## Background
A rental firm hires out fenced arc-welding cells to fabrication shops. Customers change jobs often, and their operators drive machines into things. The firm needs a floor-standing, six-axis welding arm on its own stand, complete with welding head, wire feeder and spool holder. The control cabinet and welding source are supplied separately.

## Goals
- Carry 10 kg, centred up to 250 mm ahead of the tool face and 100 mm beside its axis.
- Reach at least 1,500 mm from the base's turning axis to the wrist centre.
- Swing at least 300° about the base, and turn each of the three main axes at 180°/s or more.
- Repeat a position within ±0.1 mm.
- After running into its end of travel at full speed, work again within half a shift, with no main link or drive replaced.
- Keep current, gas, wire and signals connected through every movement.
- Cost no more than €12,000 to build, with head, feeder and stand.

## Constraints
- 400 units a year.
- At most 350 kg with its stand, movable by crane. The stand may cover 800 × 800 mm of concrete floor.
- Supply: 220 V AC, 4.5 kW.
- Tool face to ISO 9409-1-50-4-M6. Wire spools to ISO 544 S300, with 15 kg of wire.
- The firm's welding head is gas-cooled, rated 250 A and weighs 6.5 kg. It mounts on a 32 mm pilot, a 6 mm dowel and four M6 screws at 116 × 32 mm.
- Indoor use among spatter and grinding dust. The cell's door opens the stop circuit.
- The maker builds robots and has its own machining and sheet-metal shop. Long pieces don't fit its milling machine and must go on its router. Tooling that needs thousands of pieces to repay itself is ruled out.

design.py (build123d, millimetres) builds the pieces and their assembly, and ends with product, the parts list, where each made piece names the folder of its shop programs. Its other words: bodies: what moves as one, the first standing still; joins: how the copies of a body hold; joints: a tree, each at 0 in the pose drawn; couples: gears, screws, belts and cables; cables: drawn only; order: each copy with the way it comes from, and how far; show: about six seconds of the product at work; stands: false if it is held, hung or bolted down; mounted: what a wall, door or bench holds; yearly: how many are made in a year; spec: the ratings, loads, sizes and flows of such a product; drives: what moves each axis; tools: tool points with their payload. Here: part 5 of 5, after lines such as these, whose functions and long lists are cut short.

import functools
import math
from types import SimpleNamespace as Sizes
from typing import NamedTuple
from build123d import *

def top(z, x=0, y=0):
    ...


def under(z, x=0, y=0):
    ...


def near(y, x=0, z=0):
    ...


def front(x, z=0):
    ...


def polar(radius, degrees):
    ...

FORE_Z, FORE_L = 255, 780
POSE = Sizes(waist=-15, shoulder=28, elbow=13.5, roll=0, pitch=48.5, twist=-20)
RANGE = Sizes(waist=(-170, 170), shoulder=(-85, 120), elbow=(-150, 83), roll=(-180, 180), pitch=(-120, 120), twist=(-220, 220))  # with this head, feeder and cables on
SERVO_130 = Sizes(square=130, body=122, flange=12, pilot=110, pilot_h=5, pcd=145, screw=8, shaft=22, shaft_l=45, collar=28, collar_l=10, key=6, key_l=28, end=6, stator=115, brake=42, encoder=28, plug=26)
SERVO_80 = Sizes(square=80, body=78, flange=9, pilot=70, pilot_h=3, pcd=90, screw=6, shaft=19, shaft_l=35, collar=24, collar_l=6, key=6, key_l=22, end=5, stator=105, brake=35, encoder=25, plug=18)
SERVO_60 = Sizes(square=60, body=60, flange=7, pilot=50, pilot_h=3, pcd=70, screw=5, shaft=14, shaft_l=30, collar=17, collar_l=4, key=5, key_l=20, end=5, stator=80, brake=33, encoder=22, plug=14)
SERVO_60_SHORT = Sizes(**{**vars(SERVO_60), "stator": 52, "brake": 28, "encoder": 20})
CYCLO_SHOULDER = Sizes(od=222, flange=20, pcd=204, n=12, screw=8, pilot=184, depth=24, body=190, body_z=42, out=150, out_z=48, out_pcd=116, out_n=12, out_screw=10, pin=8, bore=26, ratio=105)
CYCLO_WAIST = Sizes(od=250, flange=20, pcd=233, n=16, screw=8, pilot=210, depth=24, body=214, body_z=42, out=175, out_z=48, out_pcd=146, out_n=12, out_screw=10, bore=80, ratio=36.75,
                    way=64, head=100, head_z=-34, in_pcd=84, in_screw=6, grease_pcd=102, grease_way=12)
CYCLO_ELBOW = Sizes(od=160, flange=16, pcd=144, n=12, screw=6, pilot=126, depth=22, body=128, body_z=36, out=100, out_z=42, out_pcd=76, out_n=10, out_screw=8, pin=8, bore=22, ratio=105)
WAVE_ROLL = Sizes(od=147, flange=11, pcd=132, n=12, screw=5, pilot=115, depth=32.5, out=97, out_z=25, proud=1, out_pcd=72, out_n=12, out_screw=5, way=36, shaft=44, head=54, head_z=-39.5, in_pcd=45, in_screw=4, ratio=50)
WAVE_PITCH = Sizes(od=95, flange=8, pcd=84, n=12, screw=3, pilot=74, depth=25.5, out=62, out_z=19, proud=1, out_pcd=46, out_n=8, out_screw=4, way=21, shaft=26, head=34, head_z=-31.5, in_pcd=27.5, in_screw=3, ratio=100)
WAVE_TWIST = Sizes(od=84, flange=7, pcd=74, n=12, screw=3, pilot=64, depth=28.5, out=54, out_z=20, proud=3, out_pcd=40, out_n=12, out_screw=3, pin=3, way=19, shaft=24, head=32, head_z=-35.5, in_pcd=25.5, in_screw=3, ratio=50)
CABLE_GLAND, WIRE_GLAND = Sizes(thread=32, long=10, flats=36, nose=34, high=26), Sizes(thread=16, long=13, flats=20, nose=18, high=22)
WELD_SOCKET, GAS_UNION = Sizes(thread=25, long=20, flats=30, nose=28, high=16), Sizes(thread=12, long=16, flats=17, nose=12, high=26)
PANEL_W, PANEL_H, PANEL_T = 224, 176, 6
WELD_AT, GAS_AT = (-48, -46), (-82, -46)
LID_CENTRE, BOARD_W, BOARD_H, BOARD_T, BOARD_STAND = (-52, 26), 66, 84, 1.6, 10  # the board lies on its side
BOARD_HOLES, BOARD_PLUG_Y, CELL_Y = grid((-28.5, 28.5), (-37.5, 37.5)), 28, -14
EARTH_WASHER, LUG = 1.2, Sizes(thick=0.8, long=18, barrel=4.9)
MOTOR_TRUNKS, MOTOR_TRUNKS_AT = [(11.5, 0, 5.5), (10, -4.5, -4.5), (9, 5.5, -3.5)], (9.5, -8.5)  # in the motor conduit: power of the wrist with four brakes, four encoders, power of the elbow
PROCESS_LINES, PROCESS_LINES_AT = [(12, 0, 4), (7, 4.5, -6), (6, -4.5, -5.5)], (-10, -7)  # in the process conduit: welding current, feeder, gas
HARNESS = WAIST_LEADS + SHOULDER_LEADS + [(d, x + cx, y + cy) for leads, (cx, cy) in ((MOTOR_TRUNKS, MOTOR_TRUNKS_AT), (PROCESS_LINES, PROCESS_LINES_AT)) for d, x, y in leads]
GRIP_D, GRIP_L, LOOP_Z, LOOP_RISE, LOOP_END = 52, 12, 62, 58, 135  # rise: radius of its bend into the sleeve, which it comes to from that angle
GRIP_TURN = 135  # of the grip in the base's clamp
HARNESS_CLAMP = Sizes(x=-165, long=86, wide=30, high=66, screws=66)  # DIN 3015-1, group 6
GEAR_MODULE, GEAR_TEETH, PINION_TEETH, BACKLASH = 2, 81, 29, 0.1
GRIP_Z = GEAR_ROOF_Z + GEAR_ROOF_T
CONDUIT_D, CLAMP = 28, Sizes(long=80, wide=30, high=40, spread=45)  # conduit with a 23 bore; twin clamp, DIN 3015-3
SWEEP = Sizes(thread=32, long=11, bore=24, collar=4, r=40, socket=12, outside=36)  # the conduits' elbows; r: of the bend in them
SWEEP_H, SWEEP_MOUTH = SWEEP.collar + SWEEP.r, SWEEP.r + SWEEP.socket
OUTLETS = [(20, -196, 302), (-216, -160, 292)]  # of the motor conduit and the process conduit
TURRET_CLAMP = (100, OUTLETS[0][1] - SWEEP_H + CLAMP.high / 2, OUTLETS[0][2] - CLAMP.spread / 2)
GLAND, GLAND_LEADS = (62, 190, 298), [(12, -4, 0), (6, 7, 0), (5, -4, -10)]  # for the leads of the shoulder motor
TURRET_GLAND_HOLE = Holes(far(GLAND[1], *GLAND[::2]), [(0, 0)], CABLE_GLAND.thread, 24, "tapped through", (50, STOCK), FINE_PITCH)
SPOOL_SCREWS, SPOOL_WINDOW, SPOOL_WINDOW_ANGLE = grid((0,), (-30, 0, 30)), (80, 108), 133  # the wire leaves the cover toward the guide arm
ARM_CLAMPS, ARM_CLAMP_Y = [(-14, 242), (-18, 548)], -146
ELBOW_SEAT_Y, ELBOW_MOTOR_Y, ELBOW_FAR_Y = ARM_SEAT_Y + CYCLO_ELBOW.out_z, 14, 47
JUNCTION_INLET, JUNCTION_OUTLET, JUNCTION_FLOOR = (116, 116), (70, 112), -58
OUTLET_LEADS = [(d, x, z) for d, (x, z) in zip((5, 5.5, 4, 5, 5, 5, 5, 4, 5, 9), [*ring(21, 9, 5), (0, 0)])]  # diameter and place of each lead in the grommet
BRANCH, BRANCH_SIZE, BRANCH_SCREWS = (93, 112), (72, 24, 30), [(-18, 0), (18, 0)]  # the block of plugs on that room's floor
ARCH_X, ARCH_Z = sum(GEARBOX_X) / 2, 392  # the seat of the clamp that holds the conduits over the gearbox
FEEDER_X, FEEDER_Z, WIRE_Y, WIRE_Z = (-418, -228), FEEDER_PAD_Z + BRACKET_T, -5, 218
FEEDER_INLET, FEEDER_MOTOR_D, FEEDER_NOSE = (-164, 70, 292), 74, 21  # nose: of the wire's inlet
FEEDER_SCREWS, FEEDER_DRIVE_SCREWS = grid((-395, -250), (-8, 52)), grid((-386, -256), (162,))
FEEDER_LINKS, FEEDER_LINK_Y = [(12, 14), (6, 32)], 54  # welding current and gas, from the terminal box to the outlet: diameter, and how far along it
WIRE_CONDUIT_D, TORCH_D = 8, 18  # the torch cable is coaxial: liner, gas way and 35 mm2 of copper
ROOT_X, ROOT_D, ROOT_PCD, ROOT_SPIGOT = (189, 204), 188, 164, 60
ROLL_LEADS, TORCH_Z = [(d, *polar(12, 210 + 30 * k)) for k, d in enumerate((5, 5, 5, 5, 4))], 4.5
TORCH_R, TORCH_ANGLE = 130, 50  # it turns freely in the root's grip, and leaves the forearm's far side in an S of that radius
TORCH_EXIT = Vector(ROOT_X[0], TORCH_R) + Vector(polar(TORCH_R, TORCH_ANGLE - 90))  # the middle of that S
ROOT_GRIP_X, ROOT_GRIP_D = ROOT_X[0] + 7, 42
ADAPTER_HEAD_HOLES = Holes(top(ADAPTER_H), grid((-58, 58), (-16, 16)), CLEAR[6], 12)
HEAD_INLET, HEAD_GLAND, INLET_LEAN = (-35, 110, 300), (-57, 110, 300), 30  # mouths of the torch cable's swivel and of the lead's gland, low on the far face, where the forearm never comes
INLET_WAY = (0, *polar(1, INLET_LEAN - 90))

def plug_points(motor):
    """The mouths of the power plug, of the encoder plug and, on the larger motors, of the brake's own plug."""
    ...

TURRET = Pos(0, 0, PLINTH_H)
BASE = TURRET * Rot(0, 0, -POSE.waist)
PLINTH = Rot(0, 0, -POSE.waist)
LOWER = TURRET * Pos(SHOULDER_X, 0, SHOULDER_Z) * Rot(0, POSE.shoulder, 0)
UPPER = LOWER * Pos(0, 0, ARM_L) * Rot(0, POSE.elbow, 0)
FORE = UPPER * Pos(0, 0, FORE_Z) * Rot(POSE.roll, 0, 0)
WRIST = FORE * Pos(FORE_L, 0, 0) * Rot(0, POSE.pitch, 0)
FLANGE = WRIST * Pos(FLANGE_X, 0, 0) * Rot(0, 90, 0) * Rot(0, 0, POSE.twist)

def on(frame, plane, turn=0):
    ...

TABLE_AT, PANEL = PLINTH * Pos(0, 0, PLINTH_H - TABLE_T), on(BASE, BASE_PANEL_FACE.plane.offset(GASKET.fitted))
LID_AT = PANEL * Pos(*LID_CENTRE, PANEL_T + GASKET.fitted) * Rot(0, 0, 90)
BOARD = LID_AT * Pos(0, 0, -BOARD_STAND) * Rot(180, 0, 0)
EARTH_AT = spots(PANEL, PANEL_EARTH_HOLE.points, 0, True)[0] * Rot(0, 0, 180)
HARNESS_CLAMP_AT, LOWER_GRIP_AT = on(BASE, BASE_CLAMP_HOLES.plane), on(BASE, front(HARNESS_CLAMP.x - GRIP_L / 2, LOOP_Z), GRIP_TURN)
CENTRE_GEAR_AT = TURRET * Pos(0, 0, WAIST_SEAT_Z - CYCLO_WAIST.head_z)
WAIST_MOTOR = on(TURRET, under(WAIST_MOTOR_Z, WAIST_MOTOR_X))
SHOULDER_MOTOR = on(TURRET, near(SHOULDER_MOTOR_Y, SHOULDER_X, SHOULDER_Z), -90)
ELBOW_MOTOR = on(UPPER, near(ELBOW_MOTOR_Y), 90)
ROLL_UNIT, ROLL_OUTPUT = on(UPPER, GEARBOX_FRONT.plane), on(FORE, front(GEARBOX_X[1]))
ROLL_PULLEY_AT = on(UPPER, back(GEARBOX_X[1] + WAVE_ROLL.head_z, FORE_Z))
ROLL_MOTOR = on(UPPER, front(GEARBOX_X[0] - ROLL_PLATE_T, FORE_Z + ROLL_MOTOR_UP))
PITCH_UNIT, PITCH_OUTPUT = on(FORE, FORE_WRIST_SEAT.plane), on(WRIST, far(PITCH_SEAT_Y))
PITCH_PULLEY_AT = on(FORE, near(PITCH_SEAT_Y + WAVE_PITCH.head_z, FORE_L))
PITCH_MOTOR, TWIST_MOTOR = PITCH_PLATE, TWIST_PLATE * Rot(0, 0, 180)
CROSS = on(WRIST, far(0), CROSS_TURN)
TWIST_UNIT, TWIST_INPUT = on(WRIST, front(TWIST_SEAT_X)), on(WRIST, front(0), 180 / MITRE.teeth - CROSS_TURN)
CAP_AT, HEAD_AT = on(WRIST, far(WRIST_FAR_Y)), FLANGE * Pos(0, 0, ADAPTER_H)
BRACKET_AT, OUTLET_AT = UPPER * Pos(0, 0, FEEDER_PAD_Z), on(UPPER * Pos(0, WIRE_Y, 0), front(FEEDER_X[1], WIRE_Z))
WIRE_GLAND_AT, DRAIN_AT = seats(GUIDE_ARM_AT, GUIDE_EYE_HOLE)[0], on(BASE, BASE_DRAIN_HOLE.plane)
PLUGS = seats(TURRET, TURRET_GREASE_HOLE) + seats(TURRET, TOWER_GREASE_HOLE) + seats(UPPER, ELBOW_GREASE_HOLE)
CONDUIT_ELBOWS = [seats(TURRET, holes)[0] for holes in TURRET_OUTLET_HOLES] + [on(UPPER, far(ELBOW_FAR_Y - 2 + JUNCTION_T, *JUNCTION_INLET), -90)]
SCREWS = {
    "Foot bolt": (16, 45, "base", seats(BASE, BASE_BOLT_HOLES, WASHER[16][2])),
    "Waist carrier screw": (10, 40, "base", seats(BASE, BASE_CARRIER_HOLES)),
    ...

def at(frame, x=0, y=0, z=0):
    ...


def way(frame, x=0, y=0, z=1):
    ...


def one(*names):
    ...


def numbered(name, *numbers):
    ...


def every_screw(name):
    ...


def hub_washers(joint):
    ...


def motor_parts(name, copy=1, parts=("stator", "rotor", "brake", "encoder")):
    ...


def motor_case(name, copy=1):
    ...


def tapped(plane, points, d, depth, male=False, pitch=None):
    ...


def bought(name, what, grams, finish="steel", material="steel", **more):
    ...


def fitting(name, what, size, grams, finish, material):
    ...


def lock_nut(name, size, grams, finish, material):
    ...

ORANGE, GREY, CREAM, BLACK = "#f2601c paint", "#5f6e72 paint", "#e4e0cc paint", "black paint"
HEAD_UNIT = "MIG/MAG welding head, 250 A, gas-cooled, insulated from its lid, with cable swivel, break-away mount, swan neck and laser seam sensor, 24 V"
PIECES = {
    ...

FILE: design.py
    **fitting("Gas union", "bulkhead quick coupling for 6 mm gas hose", GAS_UNION, 35, "brass", "brass"), **lock_nut("Gas union nut", GAS_UNION, 6, "brass", "brass"),
    **bought("Earth lug", "crimp ring terminal M5, 1.5-2.5 mm2", 0.9, "tin", "copper"), **bought("Earth washer", "toothed lock washer DIN 6798 A 5.3", 0.3, "zinc steel"),
    **bought("Branch block", "connector block, keyed, 4 motor plugs, 4 encoder plugs and 1 for the tool", 70, "black plastic", "PBT-GF30", threads=tapped(under(0), BRANCH_SCREWS, 4, 13)),
    **bought("Standoff", "standoff M3 x 10", 2, "brass", "brass", threads=tapped(top(0), [(0, 0)], 3, 6, True) + tapped(top(BOARD_STAND), [(0, 0)], 3, 7)),
    **bought("Spool cover", "dust cover for a 300 mm wire spool", 600, "clear", "PC"), **bought("Spool hub", "insulating spindle for a spool ISO 544 S300, with brake and driving pin", 420, "#e4e0cc plastic", "PA6-GF30", threads=tapped(under(0), SPOOL_SCREWS, 8, 12)),
    # The feeder's motor turns its rolls, on the welding source's command; motor and rolls are drawn as fixed units, with no joint
    **bought("Feeder frame", "feeder gear motor on its insulated foot, 24 V 80 W, with 24 V gas valve and 250 A terminal", 3600, "black plastic", "PA6-GF30", threads=tapped(under(FEEDER_Z), [(x, -y) for x, y in FEEDER_SCREWS], 6, 14) + tapped(near(14), FEEDER_DRIVE_SCREWS, 6, 14)),
    **bought("Feeder drive", "four-roll feed plate for 0.8 to 1.6 mm", 1500, "aluminium", "aluminium", threads=tapped(front(FEEDER_X[1], WIRE_Z), [(WIRE_Y, 0)], 12, 12)),
    **bought("Feeder outlet", "swivelling torch connector M12 for wire, gas and 250 A, in its insulating sleeve", 250, "black plastic", "brass", threads=tapped(top(0), [(0, 0)], 12, 10, True)),
    **bought("Head lid", HEAD_UNIT, 900, "aluminium", "aluminium", threads=tapped(under(0), ADAPTER_HEAD_HOLES.points, 6, 10)),
    **bought("Head housing", HEAD_UNIT, 3500, "#30389a paint", "aluminium"), **bought("Head sensor", HEAD_UNIT, 1200, BLACK, "aluminium"),
    **bought("Head clutch", HEAD_UNIT, 520, BLACK, "aluminium"), **bought("Head nozzle", HEAD_UNIT, 330, BLACK, "copper"),
    **{name: {"bought": f"ISO4762 M{d}x{length}", "finish": "blackened steel"} for name, (d, length, _, _) in SCREWS.items()},
}

BODIES = {
    "base": [],
    "turret": one("Turret", "Waist reducer case", "Waist O-ring", "Large O-ring", "Sleeve seal", "Stop pin", "Hood", "Spool post", "Guide arm", "Spool cover", "Spool hub", "Shoulder reducer case", "Grease nipple", "Conduit ferrule", "Cable gland") + motor_case("Main") + motor_case("Main", 2)
    + [copy for name in ("Large face O-ring", "Screw plug", "Plug ring", "Post gusset", "Conduit elbow") for copy in numbered(name, 1, 2)]
    + numbered("Eye bolt", 1, 2, 3) + numbered("Hood spacer", 1, 2, 3, 4) + one("Conduit clamp", "Clamp plate", "Wire gland", "Wire gland nut") + ["Harness grip-2"],
    "lower arm": one("Lower arm", "Shoulder reducer carrier", "Elbow reducer carrier", "Shoulder stop", "Shoulder buffer") + numbered("Hub O-ring", 1, 2) + numbered("Hub dowel", 1, 2) + hub_washers("Shoulder") + hub_washers("Elbow")
    + numbered("Grease nipple", 2, 3) + numbered("Conduit clamp", 2, 3) + numbered("Clamp plate", 2, 3),
    "elbow": one("Elbow housing", "Elbow reducer case", "Small O-ring", "Branch block", "Junction cover", "Conduit nut", "Grommet", "Roll reducer housing", "Roll motor plate", "Roll belt", "Belt cover", "Feeder bracket", "Feeder frame", "Feeder drive", "Feeder outlet")
    + motor_case("Elbow") + motor_case("Roll") + numbered("Buffer", 1, 2) + numbered("Elbow stop", 1, 2)
    + ["Small face O-ring-1", "Screw plug-3", "Plug ring-3", "Conduit elbow-3", "Conduit clamp-4", "Clamp plate-4"],
    "forearm": one("Forearm", "Forearm cover", "Forearm hub", "Roll sleeve", "Root grip", "Torch grommet", "Roll reducer output", "Pitch reducer housing", "Pitch belt", "Twist belt") + motor_case("Wrist") + motor_case("Wrist", 2) + numbered("Wrist motor plate", 1, 2) + ["Hub dowel-3"],
    "wrist": one("Wrist body", "Wrist cap", "Pitch reducer output", "Twist reducer housing", "Wave washer", "Cap shim") + numbered("Bearing outer ring", 1, 2),
    "flange": one("Tool flange", "Twist reducer output", "Flange pin", "Head adapter", "Head lid", "Head housing", "Head sensor", "Head clutch", "Head nozzle") + numbered("Tool dowel", 1, 2),
    "waist input": one("Waist reducer input", "Centre gear"),
    "waist rotor": one("Main motor rotor", "Pinion", "Pinion washer"),
    "shoulder rotor": ["Main motor rotor-2", "Shoulder reducer input-1"],
    "elbow rotor": one("Elbow motor rotor", "Elbow reducer input"),
    "roll input": one("Roll reducer input", "Roll pulley"),
    "roll rotor": one("Roll motor rotor", "Roll motor pulley", "Set screw"),
    "pitch input": one("Pitch reducer input", "Pitch pulley", "Pulley flange"),
    "pitch rotor": ["Wrist motor rotor-1", "Wrist motor pulley-1", "Set screw-2"],
    "twist input": one("Twist reducer input", "Bevel shaft") + ["Mitre gear-2", "Gear key-2", "Shim ring-2", "Set screw-5"],
    "cross shaft": one("Cross shaft", "Mitre gear", "Gear key", "Shim ring", "Shaft spacer", "Pulley key", "Twist pulley", "Pulley washer") + numbered("Bearing inner ring", 1, 2) + ["Set screw-4"],
    "twist rotor": ["Wrist motor rotor-2", "Wrist motor pulley-2", "Set screw-3"],
}
BODIES = {body: members + [copy for name, screw in SCREWS.items() if screw[2] == body for copy in every_screw(name)] for body, members in BODIES.items()}
X, Y, Z = (1, 0, 0), (0, 1, 0), (0, 0, 1)
AFT, NEAR, BELOW = (-1, 0, 0), (0, -1, 0), (0, 0, -1)


def axis(name, carrier, moves, frame, direction):
    return {"name": name, "type": "hinge", "on": carrier, "moves": moves, "at": at(frame), "axis": way(frame, *direction), "range": [limit - getattr(POSE, name) for limit in getattr(RANGE, name)]}


def spindle(name, carrier, frame, direction=Z):
    return {"name": name, "type": "hinge", "on": carrier, "moves": name, "at": at(frame), "axis": way(frame, *direction)}


def geared(follower, joint, ratio, *between):
    return {"follows": follower, "drive": joint, "ratio": ratio, "between": one(*between), "unit": True}


def drive(joint, motor, copy, rated, peak, speed, **more):
    return {"joint": joint, "by": motor_parts(motor, copy, ("stator", "rotor")), "rated": rated, "peak": peak, "speed": speed, "brake": True, **more}


def put(members, frame=None, direction=Z, travel=60):
    return {"put": members, **({"from": way(frame, *direction), "travel": travel} if frame else {})}


def fasten(name, more=10):
    _, length, _, places = SCREWS[name]
    return put(every_screw(name), places[0], Z, length + more)


def edge_in(members, frame, *moves):
    return {"put": members, "path": [list(Vector(at(frame, *move)) - Vector(at(frame))) for move in moves]}


def group(name, *steps):
    return {"group": name, "steps": list(steps)}


def belt_motor(name, copy, plate, place, screw, pulley_screw):
    return [put(motor_parts(name, copy)), put([plate], place, Z, 40), fasten(screw), put([f"{name} motor pulley-{copy}"], place, Z, 40), put([f"Set screw-{pulley_screw}"], place, X, 30)]


def through_the_wall(fitting, nut, place):
    return [put([fitting], place, Z, 40), put([nut], place, BELOW, 30)]


def plug(copy, travel):
    return [put([f"{name}-{copy}"], PLUGS[copy - 1], Z, travel) for name in ("Plug ring", "Screw plug")]


# "opened": the O-rings are endless, and are stretched over their pilots
# "wound": the belts are endless, and are slipped over their pulleys before the motor is slid back in its slots; the roll's goes in where its cover then sits
# The waist is slewed until a straight driver reaches each foot bolt
# The input gears of shoulder and elbow go in here with their reducers; in the shop each is screwed to its motor's shaft and goes in and out with the motor
# The grips and the grommets are closed round the harness as it is drawn in
ORDER = [
    put(one("Floor plate")), put(one("Column"), PLINTH), put(one("Table"), PLINTH), put(numbered("Foot dowel", 1, 2), PLINTH),
    group("waist reducer", put(one("Waist reducer case", "Waist reducer carrier", "Waist reducer input")), {"put": one("Waist O-ring"), "in_place": "opened"}, put(one("Centre gear"), TURRET), fasten("Centre gear screw")),
    group("harness clamp", put(one("Harness clamp")), put(one("Harness grip"), BASE, X, 30)),
    group("foot", put(one("Base")), put(one("Base O-ring"), BASE), put(one("Drain ring"), DRAIN_AT), put(one("Drain plug"), DRAIN_AT), put(["@harness clamp"], BASE, BELOW, 110), fasten("Harness clamp screw", 30)),
    group("waist", put(one("Turret")), put(one("Sleeve seal"), TURRET, BELOW, 120), put(["@waist reducer"], TURRET, BELOW, 120), fasten("Waist case screw", 30),
          put(["@foot"], TURRET, BELOW, 80), fasten("Waist carrier screw", 140), put(one("Waist sleeve"), TURRET, BELOW, 300), put(["Harness grip-2"], TURRET, Z, 80),
          put(one("Base gasket"), BASE, BELOW), put(one("Base cover"), BASE, BELOW), fasten("Base cover screw")),
    put(["@waist"], TURRET),
    *[edge_in(numbered(name, *pair), BASE, (0, 0, 65), (0, side * 200, 0)) for name in ("Foot washer", "Foot bolt") for side, pair in ((-1, (1, 3)), (1, (2, 4)))],
    group("panel", put(one("Connector plate")), put(one("Power socket", "Signal socket"), PANEL), fasten("Socket screw", 30),
          *through_the_wall("Weld socket-1", "Weld socket nut-1", PANEL), *through_the_wall("Gas union-1", "Gas union nut-1", PANEL), put(one("Earth washer"), EARTH_AT), put(one("Earth lug"), EARTH_AT), fasten("Earth screw")),
    put(one("Plate gasket"), PANEL), put(["@panel"], PANEL), fasten("Connector plate screw"),
    group("battery", put(one("Battery lid")), put(numbered("Standoff", 1, 2, 3, 4), LID_AT, BELOW), put(one("Battery board"), BOARD), fasten("Board screw")),
    put(one("Lid gasket"), LID_AT), put(["@battery"], LID_AT), fasten("Lid screw"),
    group("waist motor", put(motor_parts("Main")), put(one("Pinion"), WAIST_MOTOR), put(one("Pinion washer"), WAIST_MOTOR), fasten("Pinion screw")),
    put(one("Large face O-ring"), TURRET, Z, 80), put(["@waist motor"], TURRET, Z, 120), fasten("Waist motor screw", 160), put(one("Grease nipple"), TURRET, Z, 80), *plug(1, 80),
    group("shoulder reducer", put(one("Shoulder reducer case", "Shoulder reducer carrier", "Shoulder reducer input")), {"put": one("Large O-ring"), "in_place": "opened"}),
    put(["@shoulder reducer"], TURRET, NEAR, 220), fasten("Shoulder case screw", 30),
    put(["Large face O-ring-2"], TURRET, Y), put(motor_parts("Main", 2), TURRET, Y, 100), fasten("Shoulder motor screw", 160), fasten("Shoulder gear screw", 60), *plug(2, 30),
    group("lower arm", put(one("Lower arm")), put(numbered("Hub O-ring", 1, 2), LOWER, Y), put(numbered("Hub dowel", 1, 2), LOWER, Y),
          put(one("Shoulder stop"), LOWER, Y, 70), fasten("Shoulder stop screw"), put(one("Shoulder buffer"), LOWER, Y)),
    put(["@lower arm"], TURRET, NEAR), put(hub_washers("Shoulder"), LOWER, NEAR, 70), fasten("Shoulder hub screw", 50),
    group("elbow reducer", put(one("Elbow reducer case", "Elbow reducer carrier", "Elbow reducer input")), {"put": one("Small O-ring"), "in_place": "opened"}),
    group("roll reducer", put(one("Roll reducer housing", "Roll reducer output", "Roll reducer input")), put(one("Roll pulley"), ROLL_PULLEY_AT), fasten("Roll pulley screw")),
    group("roll motor", *belt_motor("Roll", 1, "Roll motor plate-1", ROLL_MOTOR, "Roll motor screw", 1)),
    group("hub", put(one("Forearm hub")), put(one("Roll sleeve"), FORE, X, 140), put(["Hub dowel-3"], FORE, X)),
    group("junction", put(one("Junction cover")), put(["Conduit elbow-3"], UPPER, Y), put(one("Conduit nut"), UPPER, NEAR), put(one("Grommet"), UPPER, Y)),
    group("elbow", put(one("Elbow housing")), put(["@elbow reducer"], UPPER, NEAR, 100), fasten("Elbow case screw", 30),
          put(one("Small face O-ring"), UPPER, Y), put(motor_parts("Elbow"), UPPER, Y, 80), fasten("Elbow motor screw", 150), fasten("Elbow gear screw", 60), *plug(3, 160),
          put(["@roll reducer"], UPPER, X, 80), fasten("Roll case screw"), put(["@roll motor"], UPPER, AFT), {"put": one("Roll belt"), "in_place": "wound"}, fasten("Roll plate screw"), put(one("Belt cover"), UPPER, AFT, 30), fasten("Belt cover screw"),
          put(["@hub"], UPPER, X, 130), fasten("Forearm hub screw"), put(one("Branch block"), UPPER, Y, 110), fasten("Branch block screw"),
          put(numbered("Elbow stop", 1, 2), UPPER, NEAR, 80), fasten("Elbow stop screw", 50), put(numbered("Buffer", 1, 2), UPPER, NEAR), put(["@junction"], UPPER, Y), fasten("Junction screw")),
    put(["@elbow"], UPPER, Y), put(hub_washers("Elbow"), LOWER, NEAR, 70), fasten("Elbow hub screw", 50), put(numbered("Grease nipple", 2, 3), LOWER, NEAR),
    put(one("Forearm"), FORE, X), edge_in(numbered("Root screw", 3, 6), FORE, (32, 0, 0), (0, -100, 0)), put(numbered("Root screw", 1, 2, 4, 5), FORE, X, 40),
    edge_in(one("Root grip"), FORE, (16, 0, 0), (0, -130, 0)), put(one("Torch grommet"), FORE, Y, 30),
    group("pitch reducer", put(one("Pitch reducer housing", "Pitch reducer output", "Pitch reducer input")), put(one("Pulley flange"), PITCH_PULLEY_AT), put(one("Pitch pulley"), PITCH_PULLEY_AT), fasten("Pitch pulley screw")),
    put(["@pitch reducer"], FORE, Y), fasten("Pitch case screw"),
    put(one("Wrist body"), WRIST, Y), fasten("Wrist body screw", 70), put(one("Wave washer"), WRIST, Y, 80),
    group("cross shaft", put(one("Cross shaft")), put(one("Bearing inner ring", "Bearing outer ring"), CROSS, BELOW, 100), put(one("Gear key"), CROSS, X, 20), put(one("Mitre gear"), CROSS), put(["Set screw-4"], CROSS, X, 20),
          put(one("Shim ring"), CROSS), put(["Bearing inner ring-2", "Bearing outer ring-2"], CROSS)),
    put(["@cross shaft"], WRIST, Y, 160),
    group("wrist cap", put(one("Wrist cap")), put(one("Cap shim"), WRIST, NEAR)),
    put(["@wrist cap"], WRIST, Y), fasten("Wrist cap screw"),
    group("twist reducer", put(one("Twist reducer housing", "Twist reducer output", "Twist reducer input")), put(one("Bevel shaft"), WRIST, AFT), fasten("Bevel shaft screw", 30),
          put(["Shim ring-2"], WRIST, AFT), put(["Gear key-2"], TWIST_INPUT, X, 20), put(["Mitre gear-2"], WRIST, AFT), put(["Set screw-5"], TWIST_INPUT, X, 20)),
    put(["@twist reducer"], WRIST, X, 80), fasten("Twist case screw"), put(one("Tool flange"), FLANGE), put(one("Flange pin"), FLANGE, Z, 30), fasten("Tool flange screw"),
    put(one("Shaft spacer"), WRIST, NEAR, 90), put(one("Pulley key"), CROSS, X, 10), put(one("Twist pulley"), WRIST, NEAR), put(one("Pulley washer"), WRIST, NEAR), fasten("Twist pulley screw"),
    group("pitch motor", *belt_motor("Wrist", 1, "Wrist motor plate-1", PITCH_MOTOR, "Pitch motor screw", 2)),
    put(["@pitch motor"], FORE, NEAR, 140), {"put": one("Pitch belt"), "in_place": "wound"}, fasten("Pitch plate screw", 30),
    group("twist motor", *belt_motor("Wrist", 2, "Wrist motor plate-2", TWIST_MOTOR, "Twist motor screw", 3)),
    put(["@twist motor"], FORE, NEAR, 140), {"put": one("Twist belt"), "in_place": "wound"}, fasten("Twist plate screw", 30),
    put(one("Forearm cover"), FORE, NEAR), fasten("Cover screw"),
    put(numbered("Hood spacer", 1, 2, 3, 4), TURRET), edge_in(one("Hood"), TURRET, (-28, 0, 5), (0, 0, 60), (-42, 0, 60), (0, 0, 40)), fasten("Hood screw", 30), put(numbered("Eye bolt", 1, 2, 3), TURRET),
    group("process outlet", put(["Conduit elbow-2"]), put(one("Conduit ferrule"), TURRET, X)),
    put(["@process outlet"], TURRET, NEAR), put(one("Conduit elbow"), TURRET, NEAR), put(one("Cable gland"), TURRET, Y),
    put(numbered("Conduit clamp", 1, 2, 3), TURRET, NEAR), put(numbered("Clamp plate", 1, 2, 3), TURRET, NEAR), fasten("Turret clamp screw"), fasten("Arm clamp screw"),
    put(["Conduit clamp-4"], UPPER), put(["Clamp plate-4"], UPPER), fasten("Elbow clamp screw"),
    group("guide", put(one("Guide arm")), *through_the_wall("Wire gland-1", "Wire gland nut-1", WIRE_GLAND_AT)),
    group("spool holder", put(one("Spool post")), put(numbered("Post gusset", 1, 2), TURRET, NEAR), put(["@guide"], TURRET, Y), put(one("Spool cover"), TURRET, Y), put(one("Spool hub"), TURRET, Y, 140), fasten("Spool hub screw")),
    put(["@spool holder"], TURRET, Y), fasten("Spool post screw"),
    group("feeder", put(one("Feeder bracket")), put(one("Feeder frame"), UPPER), fasten("Feeder screw"),
          put(one("Feeder drive"), UPPER, NEAR, 120), fasten("Feeder drive screw"), put(one("Feeder outlet"), UPPER, X)),
    put(["@feeder"], UPPER, Z, 20), fasten("Bracket screw", 30),
    group("adapter", put(one("Head adapter")), put(one("Tool dowel"), FLANGE, BELOW), put(["Tool dowel-2"], FLANGE)),
    put(["@adapter"], FLANGE), fasten("Adapter screw"), put(one("Head lid", "Head housing", "Head sensor", "Head clutch", "Head nozzle"), FLANGE), fasten("Head screw"),
    put(one("Stop pin"), TURRET, X, 80), fasten("Stop pin screw", 50),
]


def along(body, frame, *points):
    """Stops of a cable on a body: a point, or a point and the way that it heads there."""
    return [(body, Vector(at(frame, *p[:3])), Vector(way(frame, *p[3])) if len(p) > 3 else None) for p in points]


def route(*runs):
    """The stops in a row; one that has no heading takes it from its neighbours."""
    stops = [stop for run in runs for stop in run]
    heading = lambda k: stops[k][2] or ((stops[k + 1][1] - stops[k][1]).normalized() + (stops[k][1] - stops[k - 1][1]).normalized()).normalized()
    return [(body, point, heading(k)) for k, (body, point, _) in enumerate(stops)]


def backward(stops):
    return [(body, point, -heading) for body, point, heading in reversed(stops)]


def beside(stops, frame, x, y, lay=0):
    """The way of a cable that lies at x, y in a bundle, as seen in that frame at the first stop. Over its length the bundle is laid with a turn of lay degrees."""
    offset, before, out = Vector(at(frame, x, y)) - Vector(at(frame)), stops[0][2], []
    for body, point, heading in stops:
        offset -= (before + heading) * offset.dot(heading) / (1 + before.dot(heading))
        out.append((body, point + offset, heading))
        offset, before = offset.rotate(Axis((0, 0, 0), heading), lay / (len(stops) - 1)), heading
    return out


def cable(d, *runs, finish="black rubber"):
    return {"d": d, "finish": finish, "through": [[body, [round(v, 2) for v in point], [round(v, 4) for v in heading]] for body, point, heading in route(*runs)]}


def into(body, place, motor, plug):
    return along(body, place, (*plug_points(motor)[plug], AFT))


def level(degrees):
    return (*polar(1, degrees), 0)


def behind_the_panel(x, y, depth=18):
    return along("base", PANEL, (x, y, PANEL_T - depth, BELOW))


def up_the_waist(k, *onward):
    """A cable of the harness: from its socket through the clamp, once round the base, up the sleeve, through the turret's grip, and on."""
    d, x, y = HARNESS[k]
    clamp = along("base", BASE, *[(HARNESS_CLAMP.x + end * HARNESS_CLAMP.wide / 2, 0, LOOP_Z, X) for end in (-1, 1)])
    coil = along("base", BASE, *[(*polar(radius, angle), LOOP_Z, level(heading)) for radius, angle, heading in LOOP], (*polar(LOOP_RISE, LOOP_END), LOOP_Z, level(LOOP_END + 180)))
    loop = clamp[1:] + coil + along("base", BASE, (0, 0, LOOP_Z + LOOP_RISE, Z))
    return cable(d, behind_the_panel(*HARNESS_PINS[k]), beside(clamp, LOWER_GRIP_AT, x, y)[:1], beside(loop, LOWER_GRIP_AT, x, y, LOOP_END - 180 - GRIP_TURN),
                 along("turret", TURRET, (x, y, GRIP_Z, Z), (x, y, GRIP_Z + GRIP_L, Z)), *onward, finish="blue plastic" if k == len(HARNESS) - 1 else "black rubber")


def through_the_gland(k):
    return along("turret", on(TURRET, TURRET_GLAND_HOLE.plane), *[(*GLAND_LEADS[k][1:], z, Z) for z in (-TURRET_GLAND_HOLE.depth, CABLE_GLAND.high)])


def round_the_elbow(body, k):
    """From inside the housing to the conduit's seat in the fitting."""
    return along(body, CONDUIT_ELBOWS[k], (0, 0, -SWEEP.long - 12, Z), (0, 0, SWEEP.collar, Z), (SWEEP.r, 0, SWEEP_H, X))


def out_of_the_elbow(body, k, past=0):
    return along(body, CONDUIT_ELBOWS[k], (SWEEP.r, 0, SWEEP_H, X), (SWEEP_MOUTH + past, 0, SWEEP_H, X))


def out_of_the_junction(k):
    _, x, z = OUTLET_LEADS[k]
    return along("elbow", UPPER, *[(JUNCTION_OUTLET[0] + x, y, JUNCTION_OUTLET[1] + z, Y) for y in (BRANCH_TOP, ELBOW_FAR_Y + 5)])


def through_the_sleeve(y, z, end=ROOT_GRIP_X + GRIP_L):
    return along("elbow", UPPER, (50, y, FORE_Z + z, X)) + along("forearm", FORE, (end - GRIP_L, y, z, X), (end, y, z, X))


def through_the_roll(outlet, k):
    """From the junction back beside the feeder, and forward again through the sleeve: 1 m lies free, which the roll twists by 180 degrees a metre at most."""
    _, y, z = ROLL_LEADS[k]
    return out_of_the_junction(outlet) + backward(beside(ROLL_LOOP, on(UPPER, front(0)), y, z)[1:]) + through_the_sleeve(y, z)


def over_the_gearbox(side):
    return along("elbow", UPPER, *[(ARCH_X + side * CLAMP.spread / 2, end * CLAMP.wide / 2, ARCH_Z + CLAMP.high / 2, Y) for end in (-1, 1)])


def through_the_clamps(side):
    return along("lower arm", LOWER, *[(x + side * CLAMP.spread / 2, ARM_CLAMP_Y - CLAMP.high / 2, z + end * CLAMP.wide / 2, Z) for x, z in ARM_CLAMPS for end in (-1, 1)])


def past_the_turret_clamp(side):
    x, y, z = TURRET_CLAMP
    return along("turret", TURRET, *[(x + end * CLAMP.wide / 2, y - CLAMP.high / 2, z + side * CLAMP.spread / 2, X) for end in (-1, 1)])


POWER, ENCODER, BRAKE, BRANCH_TOP = 0, 1, 2, JUNCTION_FLOOR + BRANCH_SIZE[2]
HARNESS_PINS = [(27, -54), (52, 29), (36, -44), (73, -54), (66, 54), (42, -56), (54, -48), (22, 53), (74, -41), (*WELD_AT, WELD_SOCKET.long), (21, 30), (*GAS_AT, GAS_UNION.long)]  # where each cable leaves its socket
LOOP = [(102, 202, 292), (108, 244, 329), (116, 286, 11), (123, 328, 54), (128, 10, 98), (130, 52, 142), (130, 93, 183), (110, 118, 249)]  # radius, angle and heading
ROLL_LOOP = route(along("elbow", UPPER, (50, 0, FORE_Z, AFT), (-50, 30, 230), (-200, 84, 230, AFT), (-300, 84, 230, AFT), (-342, 86, 188, BELOW), (-300, 88, 146, X), (-40, 112, 122, X)))
MOTOR_CONDUIT = route(
    out_of_the_elbow("turret", 0), past_the_turret_clamp(1), along("turret", TURRET, (215, -226, 346)),
    along("lower arm", LOWER, (100, -204, -10), (22, -194, 100)), through_the_clamps(-1), along("lower arm", LOWER, (-42, -194, 690)),
    along("elbow", UPPER, (30, -182, 138), (100, -152, 248), (100, -116, 356)), over_the_gearbox(-1),
    along("elbow", UPPER, (96, 110, 312, BELOW)), backward(out_of_the_elbow("elbow", 2)))
PROCESS_CONDUIT = route(
    out_of_the_elbow("turret", 1, 10), along("turret", TURRET, (-20, -230, 256)), past_the_turret_clamp(-1), along("turret", TURRET, (240, -226, 316)),
    along("lower arm", LOWER, (131, -204, -4), (50, -192, 114)), through_the_clamps(1), along("lower arm", LOWER, (-2, -188, 690)),
    along("elbow", UPPER, (54, -186, 120), (136, -152, 238), (142, -118, 352)), over_the_gearbox(1),
    along("elbow", UPPER, (102, 116, 388), (12, 138, 334), (-86, 92, 294), (*FEEDER_INLET, AFT), (FEEDER_INLET[0] - 16, *FEEDER_INLET[1:], AFT)))
MOTOR_WAY = route(along("turret", TURRET, (*MOTOR_TRUNKS_AT, GRIP_Z + GRIP_L, Z), (12, -58, 322, (0, -12, -5)), (18, -120, 302, NEAR)), round_the_elbow("turret", 0), MOTOR_CONDUIT[1:-1],
                  backward(round_the_elbow("elbow", 2)), along("elbow", UPPER, (JUNCTION_INLET[0], BRANCH_TOP, JUNCTION_INLET[1], NEAR)))
PROCESS_WAY = route(along("turret", TURRET, (*PROCESS_LINES_AT, GRIP_Z + GRIP_L, Z), (-18, -48, 325, (-1, -5, -0.5)), (-74, -94, 302, (-6, -1, -1)), (-174, -80, OUTLETS[1][2], AFT), (OUTLETS[1][0], -122, OUTLETS[1][2], NEAR)),
                    round_the_elbow("turret", 1), PROCESS_CONDUIT[1:])
INTO_THE_HEAD = tuple(-Vector(INLET_WAY))
# From the grommet 1.3 m of torch cable stands in a bow on the far side, with the head's lead tied along it. It winds round the head, in bends of R85 at the least, and swivels at both ends.
TORCH_WAY = route(along("forearm", FORE, (ROOT_X[0], 0, TORCH_Z, X), (TORCH_EXIT.X, TORCH_EXIT.Y, TORCH_Z, level(TORCH_ANGLE)), (430, 200, 70), (640, 320, 130)),
                  along("wrist", WRIST, (0, 330, 140)), along("flange", HEAD_AT, (*(Vector(HEAD_INLET) + 90 * Vector(INLET_WAY)), INTO_THE_HEAD), (*HEAD_INLET, INTO_THE_HEAD)))
# The cabinet stands apart and is left out: 220 V AC, 20 A in; its two-channel stop circuit opens the contactors before the drives, drops the brakes and stops the welding source.
# Each driver trips on its motor's overload, and a 20 A breaker guards the cabinet. The welding source and its gas bottle are left out too; its return lead goes straight to the work.
# The Power socket's earth contact is wired to the Connector plate's own screw, and through a core of each power lead to that motor's case and the link that it is bolted to.
# Rail                 source                      takes it
# 310 V bus, 30 A      cabinet's rectifier         six servo drivers, which feed the motors through the Power socket (500 V, 16 A a pin, two pins a phase for motors 1 and 2: 24 poles)
# 24 V, 5 A            cabinet's supply            six brakes, 0.3 to 0.9 A each, one relay output and one pair of cores each, through the Power socket (12 poles)
# 5 V, 1 A             the drivers' encoder ports  six encoders, through the Signal socket
# 3.6 V, 0.3 mA        cell on the Battery board   the encoders' turn counters, through one diode a branch and the Signal socket
# 27 V, 250 A at 60 %  welding source              the head's contact tip: Weld socket, 35 mm2 cable in the process conduit, feeder's terminal box, Feeder outlet, torch cable
# 24 V, 6 A            welding source              the feeder's motor and gas valve, through the Signal socket and a 7 mm lead in the process conduit
# gas, 15 l/min        bottle's regulator          the head's nozzle: Gas union, 6 mm hose in the process conduit, gas valve, Feeder outlet, torch cable
# 24 V, 2 A            cabinet's supply            the head's sensor, through the Signal socket, the 10 mm trunk, the Branch block and a 4 mm lead
# 24 V, 20 mA          cabinet's stop circuit      the switch in the Head clutch, through two more cores of the same trunk and lead
# Motor      driver  peak    U, V, W and earth                                   brake                                            encoder
# waist      1       30 A    12 mm, 4 x 2.5 mm2, from the socket                 5 mm, 2 x 0.5 mm2, from the socket               6 mm, from the socket
# shoulder   2       30 A    12 mm, 4 x 2.5 mm2, from the socket                 5 mm, 2 x 0.5 mm2, from the socket               6 mm, from the socket
# elbow      3       15 A    9 mm, 4 x 1.5 mm2, motor conduit, Branch block      2 cores of the wrist's trunk, then 4 mm          10 mm trunk, motor conduit, Branch block, then 5 mm
# roll       4       8 A     wrist's trunk, the same way, then 5.5 mm, 6 cores   2 cores of the same trunk and lead               the same trunk, then 5 mm
# pitch      5       5 A     wrist's trunk, then 5 mm, 6 cores, through the roll 2 cores of the same trunk and lead               the same trunk, then 5 mm through the roll
# twist      6       5 A     wrist's trunk, then 5 mm, 6 cores, through the roll 2 cores of the same trunk and lead               the same trunk, then 5 mm through the roll
# The wrist's trunk is 11.5 mm, 18 x 0.5 mm2: nine phases, four brake pairs and earth.
CABLES = [
    up_the_waist(0, along("turret", TURRET, (7, 3, 344, Z)), into("turret", WAIST_MOTOR, SERVO_130, POWER)),
    up_the_waist(1, along("turret", TURRET, (-20, 13, 372, Z), (-22, 6, 432, Z)), into("turret", WAIST_MOTOR, SERVO_130, ENCODER)),
    up_the_waist(2, along("turret", TURRET, (-8, -12, 330), (-19, -12, 392, Z)), into("turret", WAIST_MOTOR, SERVO_130, BRAKE)),
    up_the_waist(3, along("turret", TURRET, (12, 51, 326, (1, 8, 0)), (36, 112, 306)), through_the_gland(0), along("turret", TURRET, (108, 266, 312), (166, 204, 356, NEAR)), into("turret", SHOULDER_MOTOR, SERVO_130, POWER)),
    up_the_waist(4, along("turret", TURRET, (24, 36, 312, (1, 4, 0)), (52, 112, 302)), through_the_gland(1), along("turret", TURRET, (112, 250, 312), (162, 224, 372)), into("turret", SHOULDER_MOTOR, SERVO_130, ENCODER)),
    up_the_waist(5, along("turret", TURRET, (-2, 46, 318, Y), (22, 112, 312)), through_the_gland(2), along("turret", TURRET, (104, 244, 328), (150, 204, 384)), into("turret", SHOULDER_MOTOR, SERVO_130, BRAKE)),
    *[up_the_waist(6 + k, beside(MOTOR_WAY, TURRET, x, y)[1:]) for k, (_, x, y) in enumerate(MOTOR_TRUNKS)],
    *[up_the_waist(9 + k, beside(PROCESS_WAY, TURRET, x, y)[1:]) for k, (_, x, y) in enumerate(PROCESS_LINES)],
    cable(4, along("base", BOARD, (0, BOARD_PLUG_Y, 8, Z)), along("base", PANEL, (0, 46, -62, X)), backward(behind_the_panel(36, 42))),  # battery, long enough to lift the lid out
    cable(3.5, along("base", EARTH_AT, (LUG.long, 0, 3.2, X)), along("base", PANEL, (44, -2, -22), (26, -18, -42, NEAR)), backward(behind_the_panel(22, -36)), finish="green plastic"),  # earth
    cable(CONDUIT_D, MOTOR_CONDUIT),
    cable(CONDUIT_D, PROCESS_CONDUIT),

    cable(9, out_of_the_junction(9), along("elbow", UPPER, (44, 103, 108)), into("elbow", ELBOW_MOTOR, SERVO_80, POWER)),
    cable(4, out_of_the_junction(7), along("elbow", UPPER, (52, 118, 88)), into("elbow", ELBOW_MOTOR, SERVO_80, BRAKE)),
    cable(5, out_of_the_junction(8), along("elbow", UPPER, (56, 140, 94)), into("elbow", ELBOW_MOTOR, SERVO_80, ENCODER)),
    cable(5.5, out_of_the_junction(1), along("elbow", UPPER, (70, 100, 170), (20, 82, 295)), into("elbow", ROLL_MOTOR, SERVO_60, POWER)),
    cable(5, out_of_the_junction(0), along("elbow", UPPER, (72, 112, 166), (-30, 66, 298)), into("elbow", ROLL_MOTOR, SERVO_60, ENCODER)),
    cable(5, through_the_roll(5, 0), into("forearm", TWIST_MOTOR, SERVO_60_SHORT, POWER)),
    cable(5, through_the_roll(4, 1), into("forearm", TWIST_MOTOR, SERVO_60_SHORT, ENCODER)),
    cable(5, through_the_roll(6, 2), along("forearm", FORE, (272, -16, -40, X), (432, -20, -38, X), (452, -24, -19, Z)), into("forearm", PITCH_MOTOR, SERVO_60_SHORT, POWER)),
    cable(5, through_the_roll(3, 3), along("forearm", FORE, (272, 0, -40, X), (420, 4, -38, X), (442, 14, -19, Z)), into("forearm", PITCH_MOTOR, SERVO_60_SHORT, ENCODER)),
    cable(4, through_the_roll(2, 4), beside(TORCH_WAY, on(FORE, front(0)), ROLL_LEADS[4][1], ROLL_LEADS[4][2] - TORCH_Z)[1:-1], along("flange", HEAD_AT, (*HEAD_GLAND, INTO_THE_HEAD))),  # the head's lead
    *[cable(d, along("elbow", UPPER, (FEEDER_X[1] + x, FEEDER_LINK_Y, FEEDER_INLET[2] - FEEDER_MOTOR_D / 2, BELOW)), along("elbow", OUTLET_AT, (20, 0, x, AFT))) for d, x in FEEDER_LINKS],  # welding current and gas
    cable(TORCH_D, along("elbow", OUTLET_AT, (0, 0, 38, Z), (0, 0, 56, Z)), through_the_sleeve(0, TORCH_Z, ROOT_X[0]), TORCH_WAY[1:]),
    # The holder is empty. With a spool, 2.3 m of insulating conduit is pushed into the wire gland and into the feeder's nose, which are 1.9 m apart at most.
]
product = {
    "name": "Six-axis welding arm",
    "yearly": 400,
    "pieces": PIECES,
    "bodies": BODIES,
    "joins": [
        *[[*pair, "weld"] for pair in (one("Floor plate", "Column"), one("Column", "Table"), one("Post gusset", "Spool post"), ["Post gusset-2", "Spool post-1"])],
        ["Conduit ferrule-1", "Conduit elbow-2", "crimp"], [*one("Harness grip", "Harness clamp"), "clamp"],
        *[[*pair, "glue"] for pair in (one("Waist sleeve", "Base"), ["Hub dowel-3", "Forearm hub-1"], one("Flange pin", "Tool flange"))],  # retaining compound
        *[[copy, f"{host}-1", "glue"] for dowel, host in (("Foot dowel", "Table"), ("Hub dowel", "Lower arm"), ("Tool dowel", "Head adapter")) for copy in numbered(dowel, 1, 2)],
        *[[*pair, "press"] for pair in (one("Sleeve seal", "Turret"), ["Harness grip-2", "Turret-1"], one("Root grip", "Forearm"), one("Torch grommet", "Forearm"), one("Grommet", "Junction cover"), one("Roll sleeve", "Forearm hub"))],
        *[[f"Buffer-{k}", f"Elbow stop-{k}", "press"] for k in (1, 2)], [*one("Shoulder buffer", "Shoulder stop"), "press"],
        *[[race, "Cross shaft-1", "press"] for race in numbered("Bearing inner ring", 1, 2)],  # j5 seats, drawn at their nominal size
    ],
    "joints": [
        axis("waist", "base", "turret", TURRET, Z), axis("shoulder", "turret", "lower arm", LOWER, Y), axis("elbow", "lower arm", "elbow", UPPER, Y),
        axis("roll", "elbow", "forearm", FORE, X), axis("pitch", "forearm", "wrist", WRIST, Y), axis("twist", "wrist", "flange", FLANGE, Z),
        spindle("waist input", "turret", CENTRE_GEAR_AT), spindle("waist rotor", "turret", WAIST_MOTOR, BELOW), spindle("shoulder rotor", "turret", SHOULDER_MOTOR, BELOW), spindle("elbow rotor", "elbow", ELBOW_MOTOR, BELOW),
        spindle("roll input", "elbow", ROLL_UNIT), spindle("roll rotor", "elbow", ROLL_MOTOR), spindle("pitch input", "forearm", PITCH_UNIT), spindle("pitch rotor", "forearm", PITCH_MOTOR, BELOW),
        spindle("twist input", "wrist", TWIST_UNIT), spindle("cross shaft", "wrist", CROSS), spindle("twist rotor", "forearm", TWIST_MOTOR, BELOW),
    ],
    "couples": [
        geared("waist input", "waist", -CYCLO_WAIST.ratio, "Waist reducer input", "Waist reducer carrier"),
        {"follows": "waist rotor", "drive": "waist input", "ratio": -GEAR_TEETH / PINION_TEETH, "between": one("Pinion", "Centre gear")},
        geared("shoulder rotor", "shoulder", CYCLO_SHOULDER.ratio, "Shoulder reducer input", "Shoulder reducer carrier"),
        geared("elbow rotor", "elbow", -CYCLO_ELBOW.ratio, "Elbow reducer input", "Elbow reducer carrier"),
        geared("roll input", "roll", -WAVE_ROLL.ratio, "Roll reducer input", "Roll reducer output"),
        {"follows": "roll rotor", "drive": "roll input", "between": one("Roll motor pulley", "Roll pulley"), "belt": "Roll belt-1"},
        geared("pitch input", "pitch", -WAVE_PITCH.ratio, "Pitch reducer input", "Pitch reducer output"),
        {"follows": "pitch rotor", "drive": "pitch input", "between": one("Wrist motor pulley", "Pitch pulley"), "belt": "Pitch belt-1"},
        geared("twist input", "twist", -WAVE_TWIST.ratio, "Twist reducer input", "Twist reducer output"),
        # The twist's belt runs past the pitch axis, so its motor also turns with the pitch ("with" in its drive); these couples carry the twist's share only
        {"follows": "cross shaft", "drive": "twist input", "ratio": -1, "between": numbered("Mitre gear", 1, 2)},
        {"follows": "twist rotor", "drive": "cross shaft", "between": ["Wrist motor pulley-2", "Twist pulley-1"], "belt": "Twist belt-1"},
    ],
    "drives": [
        drive("waist", "Main", 1, 490, 1225, 200), drive("shoulder", "Main", 2, 784, 1960, 200), drive("elbow", "Elbow", 1, 285, 850, 200),
        drive("roll", "Roll", 1, 48, 145, 400), drive("pitch", "Wrist", 1, 44, 107, 356), drive("twist", "Wrist", 2, 16, 34, 600, **{"with": "pitch"}),
    ],
    "tools": [{"on": "Tool flange-1", "at": at(FLANGE), "payload_kg": 10}],
    "cables": CABLES,
    "order": ORDER,
    "show": [
        {"move": {"waist": -35, "shoulder": -25, "elbow": -5, "pitch": 30}, "seconds": 1.0},  # lift off the work
        {"move": {"waist": -35, "shoulder": 8, "elbow": -14, "roll": 25, "pitch": 8, "twist": -90}, "seconds": 1.0},  # lean in to the start of the seam
        {"move": {"waist": 35, "shoulder": 8, "elbow": -14, "roll": -25, "pitch": 8, "twist": 90}, "seconds": 2.0, "steady": True},  # run along it
        {"move": {"waist": 140, "shoulder": -30, "elbow": -25, "roll": 60, "pitch": -35, "twist": 45}, "seconds": 1.3},  # swing clear for the next part
        {"move": {"waist": 0, "shoulder": 0, "elbow": 0, "roll": 0, "pitch": 0, "twist": 0}, "seconds": 1.3},
    ],
    # Nothing on the arm guards its pinch points: in use it must stand in a fenced cell whose door opens the stop circuit.
    "stands": False,
    "mounted": ["Floor plate-1"],  # levelled on shims and held by twelve M20 anchors, which aren't drawn
    "spec": {"grams": 297000, "volts": 220, "watts": 4500},
}
